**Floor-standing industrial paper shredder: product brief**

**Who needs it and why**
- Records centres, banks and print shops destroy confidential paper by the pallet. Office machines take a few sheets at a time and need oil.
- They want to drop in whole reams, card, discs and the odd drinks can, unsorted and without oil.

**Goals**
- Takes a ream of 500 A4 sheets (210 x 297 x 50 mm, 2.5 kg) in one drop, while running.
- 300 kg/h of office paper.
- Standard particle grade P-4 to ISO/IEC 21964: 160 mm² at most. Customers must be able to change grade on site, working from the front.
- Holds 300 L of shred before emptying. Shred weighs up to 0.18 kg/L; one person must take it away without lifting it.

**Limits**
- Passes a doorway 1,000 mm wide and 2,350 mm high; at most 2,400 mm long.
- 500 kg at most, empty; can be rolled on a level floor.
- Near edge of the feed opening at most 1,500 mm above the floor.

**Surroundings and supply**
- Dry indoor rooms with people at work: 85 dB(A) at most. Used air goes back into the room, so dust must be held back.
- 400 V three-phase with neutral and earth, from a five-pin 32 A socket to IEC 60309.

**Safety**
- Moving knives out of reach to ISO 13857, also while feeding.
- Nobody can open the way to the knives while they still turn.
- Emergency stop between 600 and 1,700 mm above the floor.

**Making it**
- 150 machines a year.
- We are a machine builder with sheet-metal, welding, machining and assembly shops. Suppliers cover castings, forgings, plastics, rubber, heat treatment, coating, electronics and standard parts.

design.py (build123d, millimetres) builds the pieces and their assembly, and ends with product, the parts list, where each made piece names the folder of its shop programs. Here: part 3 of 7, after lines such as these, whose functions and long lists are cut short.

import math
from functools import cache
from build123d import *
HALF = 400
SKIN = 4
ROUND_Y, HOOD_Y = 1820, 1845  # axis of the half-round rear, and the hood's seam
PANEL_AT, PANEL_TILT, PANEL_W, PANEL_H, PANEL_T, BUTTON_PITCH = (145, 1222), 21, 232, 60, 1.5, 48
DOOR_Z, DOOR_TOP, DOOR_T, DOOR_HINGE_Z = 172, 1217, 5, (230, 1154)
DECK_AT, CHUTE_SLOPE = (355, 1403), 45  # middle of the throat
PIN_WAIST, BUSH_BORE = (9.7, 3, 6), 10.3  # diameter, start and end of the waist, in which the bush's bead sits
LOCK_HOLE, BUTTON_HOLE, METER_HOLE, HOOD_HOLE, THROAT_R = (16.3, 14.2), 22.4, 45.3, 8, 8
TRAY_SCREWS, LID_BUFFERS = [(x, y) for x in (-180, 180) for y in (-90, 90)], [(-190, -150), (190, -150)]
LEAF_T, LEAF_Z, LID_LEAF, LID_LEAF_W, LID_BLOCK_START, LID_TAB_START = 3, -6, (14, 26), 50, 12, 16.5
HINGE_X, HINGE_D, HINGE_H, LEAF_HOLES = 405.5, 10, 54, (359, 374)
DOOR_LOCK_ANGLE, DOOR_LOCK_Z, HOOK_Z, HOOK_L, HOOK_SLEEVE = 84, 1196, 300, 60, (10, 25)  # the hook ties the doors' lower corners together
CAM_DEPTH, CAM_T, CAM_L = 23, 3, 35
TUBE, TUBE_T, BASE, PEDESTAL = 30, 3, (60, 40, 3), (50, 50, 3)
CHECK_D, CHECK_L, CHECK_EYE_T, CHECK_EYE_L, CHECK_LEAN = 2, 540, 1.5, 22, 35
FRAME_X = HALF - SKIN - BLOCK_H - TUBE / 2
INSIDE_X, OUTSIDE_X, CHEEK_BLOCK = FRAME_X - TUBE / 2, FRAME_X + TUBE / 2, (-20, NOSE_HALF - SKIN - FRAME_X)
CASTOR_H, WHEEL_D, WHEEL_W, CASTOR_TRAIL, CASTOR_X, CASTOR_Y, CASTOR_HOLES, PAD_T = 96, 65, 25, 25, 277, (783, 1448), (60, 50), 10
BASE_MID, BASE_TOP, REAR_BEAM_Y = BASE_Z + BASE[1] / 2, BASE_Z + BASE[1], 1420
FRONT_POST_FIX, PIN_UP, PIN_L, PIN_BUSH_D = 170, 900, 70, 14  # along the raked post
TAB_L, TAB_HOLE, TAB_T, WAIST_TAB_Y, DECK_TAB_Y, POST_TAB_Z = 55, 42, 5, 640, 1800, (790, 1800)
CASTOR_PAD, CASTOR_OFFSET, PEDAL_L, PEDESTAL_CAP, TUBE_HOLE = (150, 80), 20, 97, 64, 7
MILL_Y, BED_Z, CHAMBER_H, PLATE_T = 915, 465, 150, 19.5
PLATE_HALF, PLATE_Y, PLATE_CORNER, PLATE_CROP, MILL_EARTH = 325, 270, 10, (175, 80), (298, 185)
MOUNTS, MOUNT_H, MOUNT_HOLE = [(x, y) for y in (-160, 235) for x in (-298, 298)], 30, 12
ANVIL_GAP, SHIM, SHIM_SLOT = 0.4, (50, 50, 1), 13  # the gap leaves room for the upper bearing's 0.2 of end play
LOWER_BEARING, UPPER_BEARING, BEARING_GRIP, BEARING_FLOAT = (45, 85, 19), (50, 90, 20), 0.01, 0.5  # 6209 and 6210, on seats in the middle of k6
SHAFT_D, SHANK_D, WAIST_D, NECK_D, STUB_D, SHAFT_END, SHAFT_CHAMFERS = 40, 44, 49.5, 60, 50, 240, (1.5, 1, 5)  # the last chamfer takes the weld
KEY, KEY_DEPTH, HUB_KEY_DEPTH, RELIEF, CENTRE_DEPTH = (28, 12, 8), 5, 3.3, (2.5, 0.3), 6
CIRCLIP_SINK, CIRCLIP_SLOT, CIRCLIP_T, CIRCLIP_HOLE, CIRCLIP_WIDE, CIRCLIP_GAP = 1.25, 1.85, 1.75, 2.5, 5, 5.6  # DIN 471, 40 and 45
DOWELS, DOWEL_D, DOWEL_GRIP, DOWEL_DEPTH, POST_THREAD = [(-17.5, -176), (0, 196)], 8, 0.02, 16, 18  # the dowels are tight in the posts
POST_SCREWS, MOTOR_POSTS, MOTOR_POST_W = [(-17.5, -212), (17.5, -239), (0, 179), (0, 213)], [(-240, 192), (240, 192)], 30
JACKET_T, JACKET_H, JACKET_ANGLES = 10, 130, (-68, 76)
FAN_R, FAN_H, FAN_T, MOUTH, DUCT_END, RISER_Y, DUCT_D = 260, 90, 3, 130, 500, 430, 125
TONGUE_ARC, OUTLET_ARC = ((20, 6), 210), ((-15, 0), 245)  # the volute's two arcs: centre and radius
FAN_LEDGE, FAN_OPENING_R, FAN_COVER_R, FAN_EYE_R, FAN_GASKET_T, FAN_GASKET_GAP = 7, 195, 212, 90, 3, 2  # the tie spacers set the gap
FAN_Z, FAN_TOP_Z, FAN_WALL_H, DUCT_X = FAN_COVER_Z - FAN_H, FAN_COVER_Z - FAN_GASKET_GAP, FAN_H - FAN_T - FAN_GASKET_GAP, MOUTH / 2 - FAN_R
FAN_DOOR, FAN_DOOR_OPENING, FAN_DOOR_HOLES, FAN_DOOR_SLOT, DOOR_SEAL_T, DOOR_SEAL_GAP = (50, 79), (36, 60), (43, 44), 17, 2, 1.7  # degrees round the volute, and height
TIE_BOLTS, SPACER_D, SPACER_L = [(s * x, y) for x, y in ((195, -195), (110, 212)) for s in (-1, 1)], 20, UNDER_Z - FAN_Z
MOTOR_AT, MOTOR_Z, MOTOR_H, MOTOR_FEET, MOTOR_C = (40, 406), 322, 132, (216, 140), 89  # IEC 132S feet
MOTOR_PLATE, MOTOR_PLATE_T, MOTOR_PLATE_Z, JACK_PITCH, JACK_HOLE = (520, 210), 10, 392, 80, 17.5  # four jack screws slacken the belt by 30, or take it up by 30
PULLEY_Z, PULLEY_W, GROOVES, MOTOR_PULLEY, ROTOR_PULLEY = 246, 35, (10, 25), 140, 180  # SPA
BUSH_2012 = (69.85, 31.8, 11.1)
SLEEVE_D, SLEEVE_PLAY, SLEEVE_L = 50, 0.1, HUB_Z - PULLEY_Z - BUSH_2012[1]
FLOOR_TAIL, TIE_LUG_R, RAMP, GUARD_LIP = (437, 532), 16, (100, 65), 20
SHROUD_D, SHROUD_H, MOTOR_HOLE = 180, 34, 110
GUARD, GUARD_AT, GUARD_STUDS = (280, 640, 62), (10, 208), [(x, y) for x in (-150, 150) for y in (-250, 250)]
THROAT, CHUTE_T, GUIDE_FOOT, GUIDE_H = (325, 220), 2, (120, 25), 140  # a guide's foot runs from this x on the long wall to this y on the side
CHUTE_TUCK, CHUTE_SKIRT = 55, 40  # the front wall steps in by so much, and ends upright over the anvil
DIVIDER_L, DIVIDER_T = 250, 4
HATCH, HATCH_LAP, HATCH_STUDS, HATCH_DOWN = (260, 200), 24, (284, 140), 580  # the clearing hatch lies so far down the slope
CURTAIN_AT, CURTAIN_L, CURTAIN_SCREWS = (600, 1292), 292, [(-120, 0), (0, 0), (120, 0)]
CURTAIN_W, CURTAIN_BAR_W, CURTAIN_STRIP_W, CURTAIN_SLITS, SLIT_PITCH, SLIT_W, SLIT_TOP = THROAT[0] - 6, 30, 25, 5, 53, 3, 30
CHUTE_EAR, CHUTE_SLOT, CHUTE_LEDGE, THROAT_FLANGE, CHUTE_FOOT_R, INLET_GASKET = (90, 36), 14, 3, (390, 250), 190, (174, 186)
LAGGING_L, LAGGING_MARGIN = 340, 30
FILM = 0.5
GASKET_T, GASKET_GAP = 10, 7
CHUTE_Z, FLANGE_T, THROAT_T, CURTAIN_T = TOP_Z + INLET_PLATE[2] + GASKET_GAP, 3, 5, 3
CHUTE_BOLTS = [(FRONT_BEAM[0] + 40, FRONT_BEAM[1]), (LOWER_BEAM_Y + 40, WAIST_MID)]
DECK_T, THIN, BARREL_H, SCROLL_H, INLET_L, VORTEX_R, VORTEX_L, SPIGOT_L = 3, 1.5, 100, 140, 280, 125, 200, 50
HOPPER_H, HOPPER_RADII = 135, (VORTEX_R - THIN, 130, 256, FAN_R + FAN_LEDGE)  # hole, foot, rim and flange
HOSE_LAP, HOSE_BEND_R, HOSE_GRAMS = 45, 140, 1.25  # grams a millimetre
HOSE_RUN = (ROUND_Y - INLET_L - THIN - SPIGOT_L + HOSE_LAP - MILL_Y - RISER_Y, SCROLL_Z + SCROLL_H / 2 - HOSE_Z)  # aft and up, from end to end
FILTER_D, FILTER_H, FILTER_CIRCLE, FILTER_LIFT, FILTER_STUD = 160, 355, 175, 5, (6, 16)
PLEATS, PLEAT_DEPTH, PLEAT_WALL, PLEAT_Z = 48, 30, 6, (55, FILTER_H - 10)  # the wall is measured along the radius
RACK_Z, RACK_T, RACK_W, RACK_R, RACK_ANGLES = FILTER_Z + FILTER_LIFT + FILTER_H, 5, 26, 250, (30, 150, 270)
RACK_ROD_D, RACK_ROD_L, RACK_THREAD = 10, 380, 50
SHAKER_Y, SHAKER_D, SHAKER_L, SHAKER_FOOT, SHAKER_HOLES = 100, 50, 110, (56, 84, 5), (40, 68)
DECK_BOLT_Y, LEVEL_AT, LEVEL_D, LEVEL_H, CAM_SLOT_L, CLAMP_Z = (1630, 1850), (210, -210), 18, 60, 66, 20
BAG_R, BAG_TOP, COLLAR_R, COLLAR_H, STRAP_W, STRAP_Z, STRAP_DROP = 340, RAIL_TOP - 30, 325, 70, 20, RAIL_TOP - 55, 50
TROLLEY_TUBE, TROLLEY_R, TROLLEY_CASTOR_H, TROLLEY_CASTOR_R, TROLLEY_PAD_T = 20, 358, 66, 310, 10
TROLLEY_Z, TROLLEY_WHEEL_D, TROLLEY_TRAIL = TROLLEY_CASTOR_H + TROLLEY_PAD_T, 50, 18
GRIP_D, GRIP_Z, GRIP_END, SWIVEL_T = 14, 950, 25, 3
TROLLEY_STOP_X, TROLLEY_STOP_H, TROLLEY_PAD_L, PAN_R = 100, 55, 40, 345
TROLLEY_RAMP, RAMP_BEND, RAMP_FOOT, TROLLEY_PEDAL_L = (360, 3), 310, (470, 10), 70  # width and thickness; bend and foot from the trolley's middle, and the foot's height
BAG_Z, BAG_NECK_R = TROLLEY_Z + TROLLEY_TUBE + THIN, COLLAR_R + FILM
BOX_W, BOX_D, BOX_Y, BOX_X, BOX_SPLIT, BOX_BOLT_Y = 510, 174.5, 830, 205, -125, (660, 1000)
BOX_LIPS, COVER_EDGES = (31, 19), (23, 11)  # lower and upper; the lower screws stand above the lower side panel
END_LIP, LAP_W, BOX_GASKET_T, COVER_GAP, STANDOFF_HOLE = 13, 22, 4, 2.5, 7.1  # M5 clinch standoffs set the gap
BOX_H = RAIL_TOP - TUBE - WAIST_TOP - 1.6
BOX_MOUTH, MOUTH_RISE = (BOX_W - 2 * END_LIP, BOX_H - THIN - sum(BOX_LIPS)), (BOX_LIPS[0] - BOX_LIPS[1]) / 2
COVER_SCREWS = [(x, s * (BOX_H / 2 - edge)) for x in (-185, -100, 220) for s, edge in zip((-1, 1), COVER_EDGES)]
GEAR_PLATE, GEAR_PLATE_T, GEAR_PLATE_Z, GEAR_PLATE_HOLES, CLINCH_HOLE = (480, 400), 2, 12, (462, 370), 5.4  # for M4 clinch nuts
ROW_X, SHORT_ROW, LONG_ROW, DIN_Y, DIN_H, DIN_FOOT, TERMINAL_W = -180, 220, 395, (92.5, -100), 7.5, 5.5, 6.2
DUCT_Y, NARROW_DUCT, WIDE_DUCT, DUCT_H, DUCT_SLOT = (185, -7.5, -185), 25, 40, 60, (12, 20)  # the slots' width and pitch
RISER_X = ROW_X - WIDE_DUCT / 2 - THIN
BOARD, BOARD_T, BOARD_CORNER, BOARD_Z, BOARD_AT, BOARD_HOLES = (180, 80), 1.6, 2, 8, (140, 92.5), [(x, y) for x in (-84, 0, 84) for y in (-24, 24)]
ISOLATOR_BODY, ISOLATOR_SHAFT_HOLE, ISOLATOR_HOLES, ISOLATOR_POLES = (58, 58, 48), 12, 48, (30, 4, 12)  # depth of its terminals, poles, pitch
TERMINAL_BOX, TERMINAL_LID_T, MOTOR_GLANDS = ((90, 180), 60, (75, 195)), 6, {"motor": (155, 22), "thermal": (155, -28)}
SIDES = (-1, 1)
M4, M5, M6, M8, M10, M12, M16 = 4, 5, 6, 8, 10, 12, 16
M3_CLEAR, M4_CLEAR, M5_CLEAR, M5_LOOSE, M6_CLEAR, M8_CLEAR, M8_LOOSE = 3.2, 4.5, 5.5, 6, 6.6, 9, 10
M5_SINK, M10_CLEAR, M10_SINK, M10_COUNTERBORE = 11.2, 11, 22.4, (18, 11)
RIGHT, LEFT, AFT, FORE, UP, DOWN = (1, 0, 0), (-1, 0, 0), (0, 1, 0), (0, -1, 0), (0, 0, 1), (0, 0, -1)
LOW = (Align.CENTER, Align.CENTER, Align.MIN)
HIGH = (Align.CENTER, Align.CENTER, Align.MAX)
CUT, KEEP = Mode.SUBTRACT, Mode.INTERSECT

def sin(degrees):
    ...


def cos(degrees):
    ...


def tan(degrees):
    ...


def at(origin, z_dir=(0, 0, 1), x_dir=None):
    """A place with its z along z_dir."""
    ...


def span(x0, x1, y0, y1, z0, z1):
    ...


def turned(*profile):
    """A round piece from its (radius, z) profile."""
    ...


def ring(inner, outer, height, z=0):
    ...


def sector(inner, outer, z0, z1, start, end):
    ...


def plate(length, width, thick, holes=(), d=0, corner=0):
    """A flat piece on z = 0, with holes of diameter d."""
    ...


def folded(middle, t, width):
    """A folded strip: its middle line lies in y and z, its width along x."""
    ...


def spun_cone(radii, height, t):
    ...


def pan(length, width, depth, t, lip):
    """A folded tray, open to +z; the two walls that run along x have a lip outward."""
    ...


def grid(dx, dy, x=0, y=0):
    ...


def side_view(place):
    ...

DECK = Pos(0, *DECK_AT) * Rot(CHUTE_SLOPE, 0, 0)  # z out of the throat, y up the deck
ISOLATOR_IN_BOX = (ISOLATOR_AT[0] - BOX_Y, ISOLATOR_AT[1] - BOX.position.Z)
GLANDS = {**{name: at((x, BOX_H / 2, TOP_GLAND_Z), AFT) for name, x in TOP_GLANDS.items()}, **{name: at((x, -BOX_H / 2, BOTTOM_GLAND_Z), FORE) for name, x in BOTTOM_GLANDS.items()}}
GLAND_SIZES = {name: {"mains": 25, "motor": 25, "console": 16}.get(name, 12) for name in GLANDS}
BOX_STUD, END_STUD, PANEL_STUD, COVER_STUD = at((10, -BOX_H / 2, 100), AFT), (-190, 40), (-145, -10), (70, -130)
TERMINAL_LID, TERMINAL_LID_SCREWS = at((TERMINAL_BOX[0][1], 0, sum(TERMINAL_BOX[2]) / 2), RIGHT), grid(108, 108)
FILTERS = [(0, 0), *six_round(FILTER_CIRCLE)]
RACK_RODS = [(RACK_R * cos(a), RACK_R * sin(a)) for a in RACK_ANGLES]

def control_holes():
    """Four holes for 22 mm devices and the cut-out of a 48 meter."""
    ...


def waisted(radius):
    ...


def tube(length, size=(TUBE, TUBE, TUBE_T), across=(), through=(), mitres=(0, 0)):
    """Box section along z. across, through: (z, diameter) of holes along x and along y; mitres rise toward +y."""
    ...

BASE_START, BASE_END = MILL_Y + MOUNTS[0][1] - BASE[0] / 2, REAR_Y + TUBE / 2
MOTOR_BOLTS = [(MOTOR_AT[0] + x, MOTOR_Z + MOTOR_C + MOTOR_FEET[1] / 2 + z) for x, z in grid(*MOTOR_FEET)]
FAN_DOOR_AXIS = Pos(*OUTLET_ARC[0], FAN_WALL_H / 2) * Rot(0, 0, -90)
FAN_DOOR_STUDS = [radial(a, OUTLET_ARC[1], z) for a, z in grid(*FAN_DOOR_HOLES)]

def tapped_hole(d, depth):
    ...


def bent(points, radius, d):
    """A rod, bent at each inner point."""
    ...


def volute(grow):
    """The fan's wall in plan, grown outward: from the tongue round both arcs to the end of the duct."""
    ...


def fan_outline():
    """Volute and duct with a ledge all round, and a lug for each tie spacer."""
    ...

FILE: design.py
def on_volute(size, gap, t):
    """A curved panel of that many degrees and that height, so far outside the fan's wall."""
    (arc, height), radius = size, OUTLET_ARC[1] + FAN_T + gap
    return sector(radius, radius + t, -height / 2, height / 2, -arc / 2, arc / 2)


def make_fan_wall():
    (inner, *starts), (outer, *ends) = volute(0), volute(FAN_T)
    with BuildPart() as wall:
        with BuildSketch():
            with BuildLine():
                add([inner, outer])
                for a, b in zip(starts, ends):
                    Line(a, b)
            make_face()
        extrude(amount=FAN_WALL_H, dir=UP)
        add(FAN_DOOR_AXIS * on_volute(FAN_DOOR_OPENING, -2 * FAN_T, 3 * FAN_T), mode=CUT)
        with Locations(*[FAN_DOOR_AXIS * p for p in FAN_DOOR_STUDS]):
            Cylinder(M5 / 2, 4 * FAN_T, mode=CUT)
    return wall.part


def door_leaf(gap, t):
    with BuildPart() as leaf:
        add(on_volute(FAN_DOOR, gap, t))
        with BuildSketch(*[Plane(p) for p in FAN_DOOR_STUDS]):
            SlotOverall(FAN_DOOR_SLOT, M5_LOOSE)  # the studs fan out
        extrude(amount=5 * FAN_T, mode=CUT)
    return leaf.part


def make_fan_door():  # a choked fan is cleared through it, from the front
    return door_leaf(DOOR_SEAL_GAP, FAN_T)


def make_fan_door_seal():
    return door_leaf(0, DOOR_SEAL_T)


def cheek(t, arc, tail, height):
    """The inner wall of a duct, from the outside of an arc to its tail."""
    ((x, y), radius), lip = arc, MOUTH - FAN_R
    root = y + math.sqrt((radius + t) ** 2 - (lip + t - x) ** 2)
    with BuildPart() as wall:
        with BuildSketch(Plane.YZ.offset(lip)):
            with Locations((root, 0)):
                Rectangle(tail - root, height, align=Align.MIN)
        extrude(amount=t)
    return wall.part


def make_fan_cheek():
    return cheek(FAN_T, TONGUE_ARC, DUCT_END, FAN_WALL_H)


def make_fan_ramp():  # turns the flow up into the hose
    end = DUCT_END - FAN_T / 2 - 4
    return folded([(end - RAMP[0], FAN_T / 2), (end - RAMP[1], FAN_T / 2), (end, RAMP[1] + FAN_T / 2), (end, FAN_WALL_H)], FAN_T, MOUTH)


def make_fan_duct_top():  # runs on round the volute as the gasket's flange; the turbine passes through it
    with BuildPart() as top:
        with BuildSketch():
            add(fan_outline())
            for places, d in (([(0, 0)], 2 * FAN_OPENING_R), ([(DUCT_X, RISER_Y)], DUCT_D - 2 * THIN), (TIE_BOLTS, SPACER_D + 0.3)):
                with Locations(*places):
                    Circle(d / 2, mode=CUT)
        extrude(amount=-FAN_T)
    return top.part


def make_fan_gasket():
    return ring(FAN_OPENING_R + 1, FAN_COVER_R - 1, FAN_GASKET_T)


def make_fan_floor():  # its tail roofs the belt guard
    with BuildPart() as floor:
        with BuildSketch():
            add(fan_outline())
            with Locations((-FAN_R - FAN_LEDGE, 0)):
                Rectangle(*FLOOR_TAIL, align=Align.MIN)
            for places, d in (([(0, 0)], SLEEVE_D + 3), ([MOTOR_AT], MOTOR_HOLE), ([(GUARD_AT[0] + x, GUARD_AT[1] + y) for x, y in GUARD_STUDS], M5)):
                with Locations(*places):
                    Circle(d / 2, mode=CUT)
        extrude(amount=-FAN_T)
    return floor.part


def make_shaft_shroud():  # keeps fingers from the motor's shaft and key
    return ring(SHROUD_D / 2 - THIN, SHROUD_D / 2, SHROUD_H)


def make_tie_spacer():  # hangs the fan casing under the bottom plate
    with BuildPart() as rod:
        Cylinder(SPACER_D / 2, SPACER_L, align=LOW)
        chamfer(rod.edges().filter_by(GeomType.CIRCLE), 0.5)
        with Locations((0, 0, SPACER_L)):
            add(tapped_hole(M10, POST_THREAD), mode=CUT)
    return rod.part


def make_spigot():  # for a 125 hose or filter neck
    return ring(DUCT_D / 2 - THIN, DUCT_D / 2, SPIGOT_L)


def make_belt_guard():
    with BuildPart() as guard:
        add(pan(GUARD[1], GUARD[0], GUARD[2], THIN, GUARD_LIP), rotation=(0, 0, 90))
        with Locations(*GUARD_STUDS):
            Hole(M5_LOOSE / 2)
    return guard.part


def make_motor_plate():  # IEC 132S base
    with BuildPart() as piece:
        with BuildSketch(Plane.XZ):
            with Locations((0, MOTOR_PLATE_Z)):
                RectangleRounded(*MOTOR_PLATE, PLATE_CORNER, align=(Align.CENTER, Align.MIN))
            with Locations(*MOTOR_BOLTS):
                Circle(M10 / 2, mode=CUT)
            with Locations(*grid(2 * MOTOR_POSTS[1][0], JACK_PITCH, y=BED_Z + CHAMBER_H / 2)):
                Circle(JACK_HOLE / 2, mode=CUT)
        extrude(amount=MOTOR_PLATE_T)
    return piece.part


# ---------------------------------------------------------------- Chute, separator and trolley

CHUTE_HATCH = DECK * at((0, -THROAT[1] / 2 - CHUTE_T, -HATCH_DOWN), FORE)


def chute_line(offset, short=0):
    """A line of the chute in the side view, offset from its middle toward the rear, and so much short of both flanges."""
    y, z = side_view(DECK * Pos(0, offset, -SKIN - THROAT_T - short))
    knee, foot = MILL_Y + offset, CHUTE_Z + FLANGE_T
    drop = [(knee, foot + short)] if offset > 0 else [(knee + CHUTE_TUCK, foot + CHUTE_SKIRT), (knee + CHUTE_TUCK, foot + short)]
    return [(y, z), (knee, z - (knee - y) / tan(CHUTE_SLOPE)), *drop]


def make_chute_side():
    reach = THROAT[1] / 2 + CHUTE_T + CHUTE_LEDGE
    with BuildPart() as side:
        with BuildSketch(Plane.YZ):
            Polygon(*chute_line(-reach), *chute_line(reach)[::-1], align=None)
            for bolt, angle in zip(CHUTE_BOLTS, (CHUTE_SLOPE, 0)):
                with Locations(Pos(*bolt) * Rot(0, 0, angle) * Pos(CHUTE_EAR[0] / 2, 0)):
                    SlotCenterToCenter(*CHUTE_EAR)
            with Locations(*CHUTE_BOLTS):
                SlotOverall(CHUTE_SLOT, M8_LOOSE, rotation=90, mode=CUT)  # the chute is set down on its gasket once the mill has settled
        extrude(amount=CHUTE_T / 2, both=True)
    return side.part


def make_chute_floor():
    with BuildPart() as floor:
        add(folded(chute_line(-(THROAT[1] + CHUTE_T) / 2), CHUTE_T, THROAT[0]))
        with BuildSketch(Plane(CHUTE_HATCH)):
            RectangleRounded(*HATCH, THROAT_R)
            with GridLocations(*HATCH_STUDS, 2, 2):
                Circle(M5 / 2)
        extrude(amount=-CHUTE_T, mode=CUT)
    return floor.part


def make_chute_hatch():  # lies behind the locked front panel
    return plate(*[size + 2 * HATCH_LAP for size in HATCH], CHUTE_T, grid(*HATCH_STUDS), M5_LOOSE, THROAT_R)


def make_hatch_filler():  # keeps the slope smooth
    return plate(*[size - 1 for size in HATCH], CHUTE_T, corner=THROAT_R)


def make_chute_roof():
    return folded(chute_line((THROAT[1] + CHUTE_T) / 2), CHUTE_T, THROAT[0])


def make_chute_divider():  # fixed guard to ISO 13857: it leaves two slots under 120, which stop a shoulder more than 850 from the knives
    return plate(THROAT[0], DIVIDER_L, DIVIDER_T)


def make_chute_side_foam():
    with BuildPart() as foam:
        with BuildSketch(Plane.YZ):
            Polygon(*chute_line(-THROAT[1] / 2, LAGGING_MARGIN), *chute_line(THROAT[1] / 2, LAGGING_MARGIN)[::-1], align=None)
        extrude(amount=JACKET_T / 2, both=True)
    return foam.part


def make_chute_slope_foam():
    return plate(THROAT[0], LAGGING_L, JACKET_T)


def guide_corners(side):
    """A guide's plane and its three corners, about the middle of the chute's foot."""
    (x, y), (foot_x, foot_y) = (THROAT[0] / 2, THROAT[1] / 2), GUIDE_FOOT
    a, b, c = Vector(side * foot_x, y), Vector(side * x, foot_y), Vector(side * x, y, GUIDE_H)
    return Plane(a, b - a, (b - a).cross(c - a)), (a, b, c)


def make_chute_guide():  # two of them cut off the chute's rear corners, and leave its full width
    plane, corners = guide_corners(1)
    with BuildPart() as guide:
        with BuildSketch():
            Polygon(*[tuple(plane.to_local_coords(p))[:2] for p in corners], align=None)
        extrude(amount=CHUTE_T)
    return guide.part


def make_throat_flange():
    with BuildPart() as flange:
        add(plate(*THROAT_FLANGE, THROAT_T, TRAY_SCREWS, M5, corner=THROAT_R))
        Box(*THROAT, THROAT_T, align=LOW, mode=CUT)
    return flange.part


def make_chute_foot():
    side = [(THROAT[0] / 2, CHUTE_TUCK - THROAT[1] / 2), (THROAT[0] / 2, GUIDE_FOOT[1]), (GUIDE_FOOT[0], THROAT[1] / 2)]
    with BuildPart() as flange:
        with BuildSketch():
            Circle(CHUTE_FOOT_R)
            RectangleRounded(*[size + 2 * THROAT_R for size in THROAT], CHUTE_LEDGE)
            Polygon(*side, *[(-x, y) for x, y in side[::-1]], align=None, mode=CUT)
        extrude(amount=FLANGE_T)
    return flange.part


def make_inlet_gasket():
    return ring(*INLET_GASKET, GASKET_T)


def make_curtain_bar():
    return plate(THROAT[0], CURTAIN_BAR_W, TAB_T, CURTAIN_SCREWS, M5)


def make_curtain_strip():
    return plate(CURTAIN_W, CURTAIN_STRIP_W, CHUTE_T, CURTAIN_SCREWS, M5_CLEAR, corner=CHUTE_T)


def make_curtain():
    with BuildPart() as curtain:
        with BuildSketch():
            with Locations((0, CURTAIN_STRIP_W / 2)):
                Rectangle(CURTAIN_W, CURTAIN_L, align=(Align.CENTER, Align.MAX))
            with Locations((0, -SLIT_TOP - CURTAIN_L / 2)), GridLocations(SLIT_PITCH, 0, CURTAIN_SLITS, 1):
                SlotOverall(CURTAIN_L, SLIT_W, rotation=90, mode=CUT)
            with Locations(*CURTAIN_SCREWS):
                Circle(M5_CLEAR / 2, mode=CUT)
        extrude(amount=CURTAIN_T)
    return curtain.part


def make_separator_deck():  # its rim stops the bag doors, its slots keep their cams
    with BuildPart() as deck:
        with BuildSketch():
            Circle(HALF - DOOR_T)
            Rectangle(2 * OUTSIDE_X, ROUND_Y - BASE_END - 15, align=(Align.CENTER, Align.MAX))
            Circle(FAN_R - 5, mode=CUT)
            with Locations(*[(s * FRAME_X, y - ROUND_Y) for s in SIDES for y in DECK_BOLT_Y]):
                Circle(TUBE_HOLE / 2, mode=CUT)
            with Locations(LEVEL_AT):
                Circle(LEVEL_D / 2, mode=CUT)  # tapped M18 x 1
            with Locations(*[Rot(0, 0, a) * Pos(HALF - CAM_DEPTH, 0) for a in (DOOR_LOCK_ANGLE, 180 - DOOR_LOCK_ANGLE)]):
                Rectangle(CAM_T + 3, CAM_SLOT_L, align=(Align.MAX, Align.CENTER), mode=CUT)
        extrude(amount=DECK_T)
    return deck.part


def make_separator_barrel():
    return ring(FAN_R, FAN_R + THIN, BARREL_H)


def make_separator_wall():  # rolled, with a straight tail toward +y, and open by MOUTH beside it
    lip = MOUTH - FAN_R
    with BuildPart() as wall:
        with BuildSketch():
            Circle(FAN_R + THIN)
            Circle(FAN_R, mode=CUT)
            Polygon((0, 0), (2 * lip, 2 * math.sqrt(FAN_R ** 2 - lip ** 2)), (-2 * FAN_R, 0), align=None, mode=CUT)
            with Locations((-FAN_R - THIN, 0)):
                Rectangle(THIN, INLET_L, align=Align.MIN)
        extrude(amount=SCROLL_H)
    return wall.part


def make_separator_cheek():
    return cheek(THIN, ((0, 0), FAN_R), INLET_L, SCROLL_H)


def make_separator_inlet():
    return plate(MOUTH + 2 * FAN_LEDGE, SCROLL_H, THIN, [(0, 0)], DUCT_D - 2 * THIN)


def scroll_plate(hole):
    with BuildPart() as piece:
        with BuildSketch():
            Circle(FAN_R + FAN_LEDGE)
            with Locations((DUCT_X, 0)):
                Rectangle(MOUTH + 2 * FAN_LEDGE, INLET_L + 5, align=(Align.CENTER, Align.MAX))
            Circle(hole, mode=CUT)
        extrude(amount=THIN)
    return piece.part


def make_separator_floor():
    return scroll_plate(FAN_R)


def make_separator_lid():
    return scroll_plate(VORTEX_R - THIN)


def make_vortex_tube():
    return ring(VORTEX_R - THIN, VORTEX_R, VORTEX_L)


def make_dust_hopper():  # what is shaken off the filters slides down it, through the vortex tube into the bag
    return spun_cone(HOPPER_RADII, HOPPER_H, THIN)


def make_filter_plate():
    with BuildPart() as piece:
        Cylinder(FAN_R + FAN_LEDGE, THIN, align=LOW)
        with Locations(*FILTERS):
            Hole(DUCT_D / 2 - THIN)
    return piece.part


def make_rack_rod():  # two nuts on its thread set the rack's height
    with BuildPart() as rod:
        Cylinder(RACK_ROD_D / 2, RACK_ROD_L, align=LOW)
        chamfer(rod.edges().filter_by(GeomType.CIRCLE), 1)
    return rod.part

def make_filter_rack():
    with BuildPart() as rack:
        with BuildSketch():
            Circle(FILTER_CIRCLE + RACK_W / 2)
            Circle(FILTER_CIRCLE - RACK_W / 2, mode=CUT)
            Circle(RACK_W)
            with Locations(*[Rot(0, 0, a) * Pos(RACK_R / 2, 0) for a in RACK_ANGLES]):
                SlotCenterToCenter(RACK_R, RACK_W)
            Rectangle(SHAKER_FOOT[0] + RACK_T, FILTER_CIRCLE, align=(Align.CENTER, Align.MIN))
            for places, d in ((FILTERS, M6_CLEAR), (RACK_RODS, M10_CLEAR), (grid(*SHAKER_HOLES, y=SHAKER_Y), M5)):
                with Locations(*places):
                    Circle(d / 2, mode=CUT)
        extrude(amount=RACK_T)
    return rack.part


TROLLEY_STOP_L = ROUND_Y - math.sqrt(PAN_R ** 2 - TROLLEY_STOP_X ** 2) - REAR_BEAM_Y - BASE[0] / 2


def make_trolley_stop():  # two of them centre the trolley's pan under the collar
    return plate(TROLLEY_STOP_L, TROLLEY_STOP_H, TAB_T)


TROLLEY_SECTION = (TROLLEY_TUBE, TROLLEY_TUBE, THIN)
TROLLEY_REACH = TROLLEY_R + TROLLEY_TUBE / 2
GRIP_REACH = TROLLEY_REACH + GRIP_D / 2
GRIP_LINE, GRIP_BEND_R = [(GRIP_REACH, -TROLLEY_TUBE / 2, 0), (GRIP_REACH, GRIP_REACH, 0), (-TROLLEY_TUBE / 2, GRIP_REACH, 0)], GRIP_REACH + TROLLEY_TUBE / 2 - GRIP_END


def make_trolley_beam():
    return tube(2 * TROLLEY_REACH, TROLLEY_SECTION)


def make_trolley_leg():
    return tube(TROLLEY_R, TROLLEY_SECTION)


def make_trolley_post():  # two at the rear; the full bag slides off to the front
    return tube(GRIP_Z + GRIP_END - TROLLEY_Z - TROLLEY_TUBE, TROLLEY_SECTION)


def make_trolley_handle():  # a bow round the bag, from one post to the other
    return bent(GRIP_LINE, GRIP_BEND_R, GRIP_D)


def make_trolley_pad():
    return plate(TROLLEY_PAD_L, TROLLEY_TUBE, TROLLEY_PAD_T, [(0, 0)], M8)


def make_trolley_pan():
    with BuildPart() as piece:
        Cylinder(PAN_R, THIN, align=LOW)
    return piece.part


def make_trolley_ramp():  # fills the corner between the front tubes under the pan; the full bag slides down it, and its foot keeps the trolley from tipping
    (width, t), (reach, foot) = TROLLEY_RAMP, RAMP_FOOT
    top, side = TROLLEY_Z + TROLLEY_TUBE - t / 2, TROLLEY_TUBE / 2 / cos(45)
    with BuildPart() as ramp:
        add(folded([(-reach, foot + t / 2), (-RAMP_BEND, top), (0, top)], t, width))
        with BuildSketch():
            Polygon((0, -side), (width, -width - side), (width, width), (-width, width), (-width, -width - side), align=None)
        extrude(amount=2 * TROLLEY_Z, both=True, mode=CUT)
    return ramp.part


def make_bag_collar():  # welded under the deck; the bag is strapped round it
    return ring(COLLAR_R - THIN, COLLAR_R, COLLAR_H)


# ---------------------------------------------------------------- Electrical box and control plate

def make_control_plate():
    with BuildPart() as piece:
        with BuildSketch():
            RectangleRounded(PANEL_W, PANEL_H, 10)
            add(control_holes(), mode=CUT)
        extrude(amount=-PANEL_T)
    return piece.part


def make_electrical_box():
    wall, back, front = (BOX_H - THIN) / 2, THIN / 2, BOX_D - THIN / 2
    with BuildPart() as box:
        add(folded([(BOX_LIPS[0] - wall, front), (-wall, front), (-wall, back), (wall, back), (wall, front), (wall - BOX_LIPS[1], front)], THIN, BOX_W - 2 * THIN))
        with Locations(*[(*p, BOX_D) for p in COVER_SCREWS], *grid(*GEAR_PLATE_HOLES)):
            Cylinder(STANDOFF_HOLE / 2, 10, mode=CUT)
        with Locations(BOX_STUD):
            Cylinder(M6 / 2, 10, mode=CUT)
        for name, place in GLANDS.items():
            with Locations(place):
                Cylinder(GLAND_SIZES[name] / 2 + 0.15, 10, mode=CUT)
        with Locations(*[at((y - BOX_Y, 0, FRAME_X - BOX_X), (0, 1, 0)) for y in BOX_BOLT_Y]):
            Cylinder(TUBE_HOLE / 2, 2 * BOX_H, mode=CUT)
    return box.part


def box_end(side):
    """An end wall, whose lip lies between those of the box."""
    lip, front = BOX_MOUTH[1] - 1, (BOX_D - THIN) / 2
    with BuildPart() as piece:
        add(plate(BOX_H, BOX_D, THIN, corner=2 * THIN))
        with Locations((side * MOUTH_RISE, 0)):
            with Locations((0, BOX_D / 2)):
                Box(lip + 2 * THIN, 6 * THIN, 10, mode=CUT)  # bend relief
            add(folded([(0, THIN / 2), (front, THIN / 2), (front, THIN - END_LIP)], THIN, lip))
    return piece.part


def make_box_front_end():
    return box_end(-1)


def make_box_rear_end():
    with BuildPart() as piece:
        add(box_end(1))
        with Locations(END_STUD):
            Hole(M6 / 2)
    return piece.part


def make_box_gasket():
    with BuildPart() as gasket:
        with BuildSketch():
            RectangleRounded(BOX_W - 4 * THIN, BOX_H - 4 * THIN, 3)
            with Locations((0, MOUTH_RISE)):
                RectangleRounded(*BOX_MOUTH, 3, mode=CUT)
            with Locations(*COVER_SCREWS):
                Circle(4, mode=CUT)
        extrude(amount=BOX_GASKET_T)
    return gasket.part


def make_cover_lap():  # closes the joint between isolator panel and cover from behind
    return plate(LAP_W, BOX_MOUTH[1] - 1, THIN)


def box_front(left, right):
    with BuildPart() as front:
        add(span(left, right, -BOX_H / 2, BOX_H / 2, 0, THIN))
        fillet(front.edges().filter_by(Axis.Z), 3)
        with Locations(*[p for p in COVER_SCREWS if left < p[0] < right]):
            Hole(M5_LOOSE / 2)
    return front.part


def make_box_cover():
    with BuildPart() as cover:
        add(box_front(BOX_SPLIT + 0.5, BOX_W / 2))
        with Locations(COVER_STUD):
            Hole(M6 / 2)
    return cover.part


def make_isolator_panel():
    with BuildPart() as panel:
        add(box_front(-BOX_W / 2, BOX_SPLIT))
        with Locations(ISOLATOR_IN_BOX):
            Hole(ISOLATOR_SHAFT_HOLE / 2)
            with GridLocations(ISOLATOR_HOLES, ISOLATOR_HOLES, 2, 2):
                Hole(M4_CLEAR / 2)
        with Locations(PANEL_STUD):
            Hole(M6 / 2)
    return panel.part


def track_holes(length):
    return [(s * (length / 2 - 10), 0) for s in SIDES]


def row_place(y, length):
    return Pos(ROW_X + length / 2, y)


DIN_RAILS = [row_place(DIN_Y[0], SHORT_ROW), row_place(DIN_Y[1], LONG_ROW)]
NARROW_DUCTS, WIDE_DUCTS = [row_place(y, SHORT_ROW) for y in DUCT_Y[::2]], [row_place(DUCT_Y[1], LONG_ROW), Pos(RISER_X, 0) * Rot(0, 0, 90)]
TRACK_SCREWS = [p * Pos(*h) for places, length in (([DIN_RAILS[0], *NARROW_DUCTS], SHORT_ROW), ([DIN_RAILS[1], *WIDE_DUCTS], LONG_ROW)) for p in places for h in track_holes(length)]


def make_mounting_plate():
    with BuildPart() as piece:
        add(plate(*GEAR_PLATE, GEAR_PLATE_T, grid(*GEAR_PLATE_HOLES), M5_LOOSE, corner=4))
        with Locations(*TRACK_SCREWS):
            Hole(CLINCH_HOLE / 2)
        with Locations(BOARD_AT), Locations(*BOARD_HOLES):
            Hole(2.1)  # for M3 clinch standoffs
    return piece.part


def make_controller_board():  # times star-delta, stand-by and the filter shaker
    return plate(*BOARD, BOARD_T, BOARD_HOLES, M3_CLEAR, BOARD_CORNER)


# ---------------------------------------------------------------- Bought parts

def hexagon(flats, height):
    with BuildPart() as prism:
        with BuildSketch():
            RegularPolygon(flats / 2, 6, major_radius=False)
        extrude(amount=height)
    return prism.part


def hex_nut(flats, height, d):
    with BuildPart() as nut:
        add(hexagon(flats, height))
        Hole(d / 2)
    return nut.part


def hex_bolt(flats, height, *shank):
    with BuildPart() as bolt:
        add(hexagon(flats, height))
        add(turned(*shank))
    return bolt.part


def socket_screw(key, depth, *profile):
    """A screw from its profile, which begins in the middle of the head."""
    with BuildPart() as screw:
        add(turned(*profile))
        with BuildSketch(Plane.XY.offset(profile[0][1])):
            RegularPolygon(key / 2, 6, major_radius=False)
        extrude(amount=-depth, mode=CUT)
    return screw.part


FLATS = {4: 7, 5: 8, 6: 10, 8: 13, 10: 16, 16: 24}
SERRATED_T, WAVE_T, WEDGE_T = 1.2, 0.5, 2.5  # washers


@cache
def standard(name):
    """A screw, nut, washer or pin by its standard's name."""
    kind, size = name.split()
    d, length = (*map(int, size.lstrip("M").split("x")), 0)[:2]
    r = d / 2
    shank = [(r, 0), (r, 0.6 - length), (r - 0.6, -length), (0, -length)]
    if kind == "ISO4762":
        head, key = {3: (5.5, 2.5), 4: (7, 3), 5: (8.5, 4), 6: (10, 5), 8: (13, 6), 10: (16, 8)}[d]
        return socket_screw(key, 0.55 * d, (0, d), (head / 2, d), (head / 2, 0), *shank)
    if kind == "ISO7380":
        head, key = {4: (7.6, 2.5), 5: (9.5, 3), 6: (10.5, 4)}[d]
        return socket_screw(key, d / 3, (0, 0.55 * d), (0.42 * d, 0.55 * d), (0.42 * head, 0.3 * d), (head / 2, 0.08 * d), (head / 2, 0), *shank)
    if kind == "ISO10642":
        return socket_screw(0.6 * d, 0.44 * d, (0, 0), (1.12 * d, 0), (r, -0.62 * d), *shank[1:])
    if kind == "ISO4017":
        return hex_bolt(FLATS[d], {6: 4, 8: 5.3, 10: 6.4, 16: 10}[d], (0, 0), *shank)
    if kind == "ISO4026":
        return socket_screw(r, 5, (0, 0), *shank)
    if kind in ("ISO4032", "ISO7040"):
        height = {"ISO4032": {6: 5.2, 8: 6.8, 10: 8.4, 16: 14.8}, "ISO7040": {5: 6.2, 6: 7}}[kind][d]
        return hex_nut(FLATS[d], height, d)
    if kind == "ISO7089":
        return ring(*{5: (2.65, 5, 1), 6: (3.2, 6, 1.6), 10: (5.25, 10, 2), 16: (8.5, 15, 3)}[d])
    if kind == "DIN137":
        return ring(r + 0.15, d, WAVE_T)
    if kind == "CLINCH":
        return turned((r, -0.9), (CLINCH_HOLE / 2, -0.9), (CLINCH_HOLE / 2, 0), (3.95, 0), (3.95, 2), (r, 2))
    if kind == "ISO2338":
        return turned((0, 0), (0.8 * r, 0), (r, 0.2 * r), (r, length - 0.2 * r), (0.8 * r, length), (0, length))
    if kind == "FOOT":
        return turned((0, 0), (r, 0), (r - 0.2 * length, -length), (0, -length))
    if kind == "STUD":
        return turned((0, 0), (r, 0), (r, length - 0.6), (r - 0.6, length), (0, length))
    return ring(r, {3: 2.1, 5: STANDOFF_HOLE / 2}[d], length)  # STANDOFF


def serrated_washer(bore, outside):  # DIN 6798 A, as pressed flat; its teeth cut through paint
    with BuildPart() as washer:
        add(ring(bore / 2, outside / 2, SERRATED_T))
        with PolarLocations(outside / 2, 12):
            Box((outside - bore) / 2, 0.4, 10, mode=CUT)
    return washer.part


def make_terminal_lid_washer():
    return serrated_washer(5.3, 10)


def make_deck_washer():
    return serrated_washer(6.4, 11)


def make_chute_washer():
    return serrated_washer(8.4, 15)


def make_wedge_washer():  # DIN 25201 M8; the pair as one ring
    return ring(4.35, 6.75, WEDGE_T)


def make_foot_washer():  # DIN 25201 M10, wide; the pair as one ring
    return ring(5.35, 10.5, WEDGE_T)


def circlip(shaft, lug, back):
    """DIN 471, as sprung into its groove; lug and back are its widths at the gap and opposite."""
    inner = shaft / 2 - CIRCLIP_SINK  # it sits on the groove's floor
    across = CIRCLIP_GAP / 2 + CIRCLIP_WIDE / 2  # from the middle to a plier hole
    with BuildPart() as clip:
        with BuildSketch() as flat:
            with Locations((0, 0.2 * back)):
                Circle(inner + 0.8 * back)  # off centre: the ring thins towards its lugs
            with Locations((-across, -0.6 * inner), (across, -0.6 * inner)):
                Rectangle(CIRCLIP_WIDE, inner + lug, align=(Align.CENTER, Align.MAX))
            Circle(inner + lug, mode=KEEP)
            Circle(inner, mode=CUT)
            Rectangle(CIRCLIP_GAP, inner + 2 * lug, align=(Align.CENTER, Align.MAX), mode=CUT)
            fillet(flat.vertices(), 0.15 * back)
            down = math.sqrt((inner + lug - CIRCLIP_HOLE) ** 2 - across**2)
            with Locations((-across, -down), (across, -down)):
                Circle(CIRCLIP_HOLE / 2, mode=CUT)  # for the pliers
        extrude(amount=CIRCLIP_T)
    return clip.part


def make_shaft_circlip():
    return circlip(SHAFT_D, 6, 4.4)


def make_bearing_circlip():
    return circlip(LOWER_BEARING[0], 6.7, 4.7)


def tube_plug(w, h, wall):  # the tube ends at z = 0
    with BuildPart() as plug:
        add(plate(w, h, 3, corner=1.5 * wall))
        with Locations((0, 0, -13)):
            add(plate(w - 2 * wall - 2, h - 2 * wall - 2, 13))
        with Locations(*[(0, 0, -z) for z in (4, 8, 12)]):
            add(plate(w - 2 * wall, h - 2 * wall, 1, corner=wall / 2))
        Box(w - 2 * wall - 5, h - 2 * wall - 5, 13, align=HIGH, mode=CUT)
    return plug.part


def make_base_plug():
    return tube_plug(*BASE)


def make_tube_plug():
    return tube_plug(TUBE, TUBE, TUBE_T)


def make_post_plug():
    return tube_plug(*TROLLEY_SECTION)


def make_pivot_screw():  # ISO 7379, 6 x 12; its end play lets the door grow and shrink
    return socket_screw(3, 2.5, (0, 16.5), (5, 16.5), (5, 12), (2.99, 12), (2.99, 0), (2.5, 0), (2.5, -9.5), (0, -9.5))


def make_check_eye():  # the rope is swaged in, and leaves toward +x
    with BuildPart() as eye:
        Cylinder(6.5, CHECK_EYE_T, align=LOW)
        add(span(0, CHECK_EYE_L, -CHECK_D, CHECK_D, 0, CHECK_EYE_T))
        add(span(CHECK_EYE_L / 2, CHECK_EYE_L, -CHECK_D, CHECK_D, 0, 2 * CHECK_D))
        Hole(3.2)
    return eye.part


def make_key():  # DIN 6885 A
    with BuildPart() as key:
        with BuildSketch():
            SlotOverall(*KEY[:2], rotation=90)
        extrude(amount=KEY[2])
    return key.part


def castor_fork(height, wheel, trail, width, top):
    """The fork under a swivel race that begins at z = -top, with two thread guards and the axle bolt; the wheel trails toward +x."""
    axle, guard, leg = wheel / 2 - height, wheel / 2 - 9, width / 2 + 1
    with BuildPart() as fork:
        with BuildSketch(Plane.XZ):
            Polygon((-0.3 * wheel, -top - 5), (trail - 8, axle - 2), (trail + 8, axle - 2), (0.4 * wheel, -top - 5), align=None)
            with Locations((trail, axle)):
                Circle(8.5)
        extrude(amount=leg + 3, both=True)
        add(span(-wheel, wheel, -leg, leg, -height, -top - 8), mode=CUT)
        with Locations((0, 0, -top)):
            Cylinder(0.4 * wheel, 5, align=HIGH)
        with Locations(*[at((trail, s * leg, axle), (0, s, 0)) for s in SIDES]):
            add(turned((0, -leg), (4, -leg), (4, 0), (guard, 0), (guard, 0.5), (guard - 4, 2), (0, 2)))
            add(hexagon(10, 7))
    return fork.part


def castor_wheel(wheel, width):
    r, w = wheel / 2, width / 2
    side = [(4.05, w + 0.8), (9, w + 0.8), (9, w - 3), (r - 9, w - 3), (r - 8, w), (r, w)]
    with BuildPart() as piece:
        add(turned(*side, *[(x, -z) for x, z in side[::-1]]))
        fillet(piece.edges().filter_by(GeomType.CIRCLE).group_by(SortBy.RADIUS)[-1], 6)
    return piece.part


def make_castor_plate():
    with BuildPart() as top:
        with Locations((0, 0, -4)):
            add(plate(80, 70, 4, grid(*CASTOR_HOLES), 9, 8))
            Cylinder(24, 4, align=HIGH)
            Cylinder(6, 12, align=HIGH)
    return top.part


def make_castor_fork():
    with BuildPart() as fork:
        add(castor_fork(CASTOR_H, WHEEL_D, CASTOR_TRAIL, WHEEL_W, 8))
        Hole(6.05, 20)
    return fork.part


def make_castor_wheel():
    return castor_wheel(WHEEL_D, WHEEL_W)


def make_brake_castor_plate():
    with BuildPart() as top:
        add(make_castor_plate())
        add(folded([(20, -5.25), (55, -5.25), (65, -1), (PEDAL_L, -1)], 2.5, 30))
    return top.part


def make_trolley_castor_stem():
    return turned((0, -SWIVEL_T - 6), (5, -SWIVEL_T - 6), (5, -SWIVEL_T), (18, -SWIVEL_T), (18, 0), (4, 0), (4, 9), (0, 9))


def make_trolley_castor():
    with BuildPart() as fork:
        add(castor_fork(TROLLEY_CASTOR_H, TROLLEY_WHEEL_D, TROLLEY_TRAIL, 18, SWIVEL_T))
        add(span(15, TROLLEY_PEDAL_L, -8, 8, -SWIVEL_T - 8, -SWIVEL_T - 5))  # brake pedal
        Hole(5.05, SWIVEL_T + 8)
    return fork.part


def make_trolley_wheel():
    return castor_wheel(TROLLEY_WHEEL_D, 18)


def make_mount_foot():
    return turned((0, 2.5), (24.7, 2.5), (24.7, 0), (5, 0), (5, -28), (0, -28))


def make_mount_rubber():
    return turned((0, 2.5), (25, 2.5), (25, MOUNT_H - 2.5), (7.82, MOUNT_H - 2.5), (7.82, MOUNT_H - 10.02), (0, MOUNT_H - 10.02))


def make_mount_top():
    return turned(*[(r, MOUNT_H - z) for r, z in ((0, 10), (7.8, 10), (7.8, 2.5), (24.7, 2.5), (24.7, 0), (5, 0), (5, 9), (0, 9))])


def make_motor_housing():  # IEC 132S, shaft down from its shoulder at z = 0, feet toward -y, terminal box at the side
    with BuildPart() as housing:
        add(turned((19.1, 1), (52, 1), (52, 13), (118, 13), (118, 36), (124, 36), (124, 67), (113, 67), (113, 282), (19.1, 282)))
        with Locations(*[Rot(0, 0, a) * Pos(116, 0, 67) for a in range(40, 201, 10)], *[Rot(0, 0, a) * Pos(116, 0, 67) for a in range(250, 291, 10)]):
            Box(26, 4.5, 215, align=LOW)
        for s in SIDES:
            with Locations((0, -MOTOR_H, MOTOR_C + MOTOR_FEET[1] / 2)):
                with Locations((s * 96, 8)):
                    Box(58, 16, 176)
                with Locations((s * 77, 34)):
                    Box(20, 68, 176)
        with Locations(*[at((x - MOTOR_AT[0], -MOTOR_H, z - MOTOR_Z), (0, 1, 0)) for x, z in MOTOR_BOLTS]):
            Cylinder(6, 40, mode=CUT)
        (root, mouth), half, (low, high) = TERMINAL_BOX
        add(span(root, mouth, -half, half, low, high))
        add(span(132, mouth, 11 - half, half - 11, low + 20, high - 10), mode=CUT)
        for name, place in MOTOR_GLANDS.items():
            with Locations((*place, high)):
                Cylinder(GLAND_SIZES[name] / 2, 20, mode=CUT)
        with Locations(TERMINAL_LID), Locations(*TERMINAL_LID_SCREWS):
            Cylinder(2.5, 12, align=HIGH, mode=CUT)
    return housing.part


def make_terminal_lid():
    return plate(2 * TERMINAL_BOX[1] + 4, 2 * TERMINAL_BOX[1] + 4, TERMINAL_LID_T, TERMINAL_LID_SCREWS, 5.5, 6)


def make_motor_cowl():
    with BuildPart() as cowl:
        add(turned((110, 282), (129, 282), (129, 372), (116, 385), (0, 385), (0, 383), (115, 383), (127, 371), (127, 284), (110, 284)))
        with Locations((0, 0, 384)), PolarLocations(68, 24):
            Box(70, 7, 10, mode=CUT)
    return cowl.part


def make_motor_shaft():  # 38 x 80, key 10 x 8
    with BuildPart() as shaft:
        add(turned((0, -80), (17.5, -80), (19, -78.5), (19, 355), (0, 355)))
        add(span(10, 22, -5, 5, -75, -5))
        with Locations((0, 0, 333)), PolarLocations(55, 7):
            Box(78, 3, 40)
    return shaft.part


def bush_cone(d, length):
    return Solid.make_cone(d / 2, d / 2 - length * tan(4), length)


def wedge(radius, z, low):
    """Corners of an SPA groove or belt rib, from low to the rim."""
    return [(radius + r, z + s * (5.5 + r * tan(19))) for r, s in ((2.8, -1), (low, -1), (low, 1), (2.8, 1))]


def half_holes(d):
    """Places of the two screws that draw a taper bush into its pulley."""
    return [at((0, s * (d / 2 - 1.5), 0), DOWN) for s in SIDES]


def bush_screw(d):
    return turned((0, 0), (d / 2, 0), (d / 2, -16), (0, -16))


def pulley(datum, bush, length, screw):
    r, hub = datum / 2, bush / 2 + 12
    rim = [(r + 2.8, 0), *[p for z in GROOVES for p in wedge(r, z, -11.2)], (r + 2.8, PULLEY_W)]
    with BuildPart() as wheel:
        add(turned((0, 0), (hub, 0), (hub, 8), (r - 17, 8), (r - 17, 0), *rim, (r - 17, PULLEY_W), (r - 17, 18), (hub, 18), (hub, length), (0, length)))
        add(bush_cone(bush, length), mode=CUT)
        with Locations(*half_holes(bush)):
            add(bush_screw(screw), mode=CUT)
    return wheel.part


def taper_bush(d, length, screw, bore, key):  # with its two screws
    with BuildPart() as bush:
        add(bush_cone(d, length))
        with Locations(*half_holes(d)):
            add(bush_screw(screw))
            add(hexagon(screw / 2, -5), mode=CUT)
        Hole(bore / 2)
        add(span(0, bore / 2 + 3.3, -key / 2, key / 2, 0, length), mode=CUT)
        add(span(-d, 0, -0.75, 0.75, 0, length), mode=CUT)
    return bush.part


def make_motor_pulley():
    return pulley(MOTOR_PULLEY, *BUSH_2012)


def make_rotor_pulley():
    return pulley(ROTOR_PULLEY, *BUSH_2012)


def make_motor_bush():
    return taper_bush(*BUSH_2012, 38, 10)


def make_rotor_bush():
    return taper_bush(*BUSH_2012, SHAFT_D - 0.02, 12)  # as drawn tight


def make_belt():  # two SPA ribs under one band; the motor lies toward +x
    apart, big, small = math.hypot(*MOTOR_AT), ROTOR_PULLEY / 2, MOTOR_PULLEY / 2
    a = math.degrees(math.asin((big - small) / apart))
    (x1, y1), (x2, y2) = (big * sin(a), big * cos(a)), (apart + small * sin(a), small * cos(a))
    ribs = [p for z in GROOVES for w in [wedge(0, z, -7.2)] for p in ((3.6, w[0][1]), *w, (3.6, w[-1][1]))]
    with BuildPart() as belt:
        with BuildLine() as path:
            Line((x1, y1), (x2, y2))
            ThreePointArc((x2, y2), (apart + small, 0), (x2, -y2))
            Line((x2, -y2), (x1, -y1))
            ThreePointArc((x1, -y1), (-big, 0), (x1, y1))
        with BuildSketch(Plane((x1, y1, 0), (sin(a), cos(a), 0), (cos(a), -sin(a), 0))):
            Polygon((5.5, ribs[0][1]), *ribs[1:-1], (5.5, ribs[-1][1]), align=None)
        sweep(path=path.wire())
    return belt.part


def outer_race(bore, outside, width):  # with balls, cage and both seals as one ring
    section = (outside - bore) / 2
    with BuildPart() as race:
        add(ring(outside / 2 - section / 4, outside / 2, width))
        with Locations((0, 0, width / 2)):
            Torus((outside + bore) / 4, 0.32 * section)
        for z in (0.5, width - 1.5):
            add(ring(bore / 2 + section / 4 + 0.1, outside / 2, 1, z))
    return race.part


def inner_race(bore, outside, width):
    section = (outside - bore) / 2
    with BuildPart() as race:
        add(ring(bore / 2, bore / 2 + section / 4, width))
        with Locations((0, 0, width / 2)):
            Torus((outside + bore) / 4, 0.32 * section + 0.04, mode=CUT)
    return race.part


def make_lower_bearing_outer():
    return outer_race(*LOWER_BEARING)


def make_lower_bearing_inner():
    return inner_race(*LOWER_BEARING)


def make_upper_bearing_outer():
    return outer_race(*UPPER_BEARING)


def make_upper_bearing_inner():
    return inner_race(*UPPER_BEARING)


def make_grease_nipple():  # DIN 3405 A, M6
    with BuildPart() as nipple:
        add(hex_bolt(7, 3, (0, 0), (M6 / 2, 0), (M6 / 2, -6), (M6 / 2 - 0.5, -6.5), (0, -6.5)))
        add(turned((0, 3), (3, 3), (1, 1.5), (0, 1.5)), mode=CUT)
    return nipple.part


def make_anvil_shim():  # slides in from the side, round the slackened screw
    with BuildPart() as shim:
        add(plate(*SHIM, [(0, 0)], SHIM_SLOT, 3))
        Box(SHIM[0], SHIM_SLOT, SHIM[2], align=(Align.MAX, Align.CENTER, Align.MIN), mode=CUT)
    return shim.part


def make_hose():
    with BuildPart() as hose:
        with BuildLine(Plane.YZ) as path:
            FilletPolyline((0, 0), (0, HOSE_RUN[1]), HOSE_RUN, radius=HOSE_BEND_R)
        with BuildSketch():
            Circle(DUCT_D / 2 + 3)
            Circle(DUCT_D / 2 - 0.3, mode=CUT)  # stretched over its spigots
        sweep(path=path.wire())
    return hose.part


def band_clamp(radius, width):
    with BuildPart() as clamp:
        add(ring(radius, radius + 0.8, width))
        add(span(radius + 0.4, radius + 11, -12, 12, 0, width))
    return clamp.part


def make_hose_clamp():
    return band_clamp(DUCT_D / 2 + 3, 12)


def make_bag_strap():
    return band_clamp(BAG_NECK_R - 0.2, STRAP_W)


def make_filter_bag():  # pleated, between a soft cuff and a cap with a stud
    neck, r, (low, high) = DUCT_D / 2, FILTER_D / 2, PLEAT_Z
    core = r - PLEAT_DEPTH - PLEAT_WALL - 2
    with BuildPart() as bag:
        add(turned((neck - 0.2, 0), (neck + 3, 0), (neck + 3, low - 8), (r, low - 8), (r, low), (core, low), (core, low - 8), (neck - 0.2, low - 8)))
        with BuildSketch(Plane.XY.offset(low)):
            for tip, mode in ((r - 1, Mode.ADD), (r - 1 - PLEAT_WALL, CUT)):
                Polygon(*[Vector(tip - k % 2 * PLEAT_DEPTH, 0).rotate(Axis.Z, 180 * k / PLEATS) for k in range(2 * PLEATS)], align=None, mode=mode)
        extrude(amount=high - low)
        with Locations((0, 0, high)):
            Cylinder(r, FILTER_H - high, align=LOW)
            Cylinder(FILTER_STUD[0] / 2, FILTER_H + FILTER_STUD[1] - high, align=LOW)
    return bag.part


def make_filter_shaker():  # a closed unit; its weights turn inside the end caps
    with BuildPart() as shaker:
        add(plate(*SHAKER_FOOT, grid(*SHAKER_HOLES), M5_CLEAR, 5))
        Box(SHAKER_FOOT[0], SHAKER_D / 2, SHAKER_D / 2, align=LOW)
        with Locations(at((0, 0, SHAKER_FOOT[2] + SHAKER_D / 2), RIGHT)):
            Cylinder(SHAKER_D / 2, SHAKER_L)
        ends = shaker.edges().group_by(Axis.X)
        fillet(ends[0] + ends[-1], 6)
    return shaker.part


def make_waste_bag():
    shoulder, top = STRAP_Z - STRAP_DROP - BAG_Z, BAG_TOP - BAG_Z
    wall = [(BAG_R - 10, 0), (BAG_R, 10), (BAG_R, shoulder - BAG_R + COLLAR_R), (BAG_NECK_R, shoulder), (BAG_NECK_R, top)]
    return turned((0, 0), *wall, *[(r - FILM, max(z, FILM)) for r, z in wall[::-1]], (0, FILM))


def make_lid_buffer():
    return turned((0, -14), (3, -14), (3, 0), (12, 0), (9, 47), (6, 49.5), (0, 49.5))


def make_pin_bush():  # its belly catches between the post's two walls
    bore, neck, belly = BUSH_BORE / 2, PIN_BUSH_D / 2 + 0.1, PIN_BUSH_D / 2 + 1
    return turned((bore, 0), (neck, 0), (neck, TUBE_T), (belly, TUBE_T + 1), (belly, TUBE - TUBE_T - 1), (neck, TUBE - TUBE_T), (neck, TUBE), (bore, TUBE),
                  *waisted(bore)[::-1])


def make_roof_buffer():
    return turned((3, 0), (10, 0), (10, -13), (7, -14.5), (0, -14.5), (0, -9), (3, -9))


def lid_hinge_leaf(way):
    with BuildPart() as leaf:
        with Locations((0, way * 21, LEAF_Z - LEAF_T)):
            add(plate(LID_LEAF_W, 26, LEAF_T, [(s * LID_LEAF[0], way * (LID_LEAF[1] - 21)) for s in SIDES], 5.5))
        for x, width in ([(0, 24)] if way < 0 else [(-18.6, 12.8), (18.6, 12.8)]):
            with Locations((x, 0, 0)):
                Cylinder(7, width, rotation=(0, 90, 0))
                with Locations((0, way * 5, LEAF_Z - LEAF_T)):
                    Box(width, 10, LEAF_T + 1, align=LOW)
        Cylinder(3.05 if way < 0 else 3, 50, rotation=(0, 90, 0), mode=CUT if way < 0 else Mode.ADD)
    return leaf.part


def make_lid_hinge_fixed():
    return lid_hinge_leaf(1)


def make_lid_hinge_moving():
    return lid_hinge_leaf(-1)


def door_hinge_leaf(way):
    with BuildPart() as leaf:
        with Locations((0, 0, way * HINGE_H / 4)):
            Cylinder(HINGE_D / 2, HINGE_H / 2)
            Box(HINGE_X - INSIDE_X, LEAF_T, HINGE_H / 2 - 2, align=(Align.MAX, Align.CENTER, Align.CENTER))
            with Locations(*[at((x - HINGE_X, 0, 0), (0, 1, 0)) for x in LEAF_HOLES]):
                Cylinder(2.75, 10, mode=CUT)
        Cylinder(3.05 if way > 0 else 3, 21 + way, align=LOW, mode=CUT if way > 0 else Mode.ADD)
    return leaf.part


def make_door_hinge_fixed():
    return door_hinge_leaf(-1)


def make_door_hinge_moving():
    return door_hinge_leaf(1)


def lock_barrel(*face):
    """A threaded barrel with two flats, behind a face of that profile."""
    with BuildPart() as barrel:
        with BuildSketch():
            Circle(8)
            Rectangle(14, 16, mode=KEEP)
            Circle(5.05, mode=CUT)
        extrude(amount=-18)
        add(turned(*face))
    return barrel.part
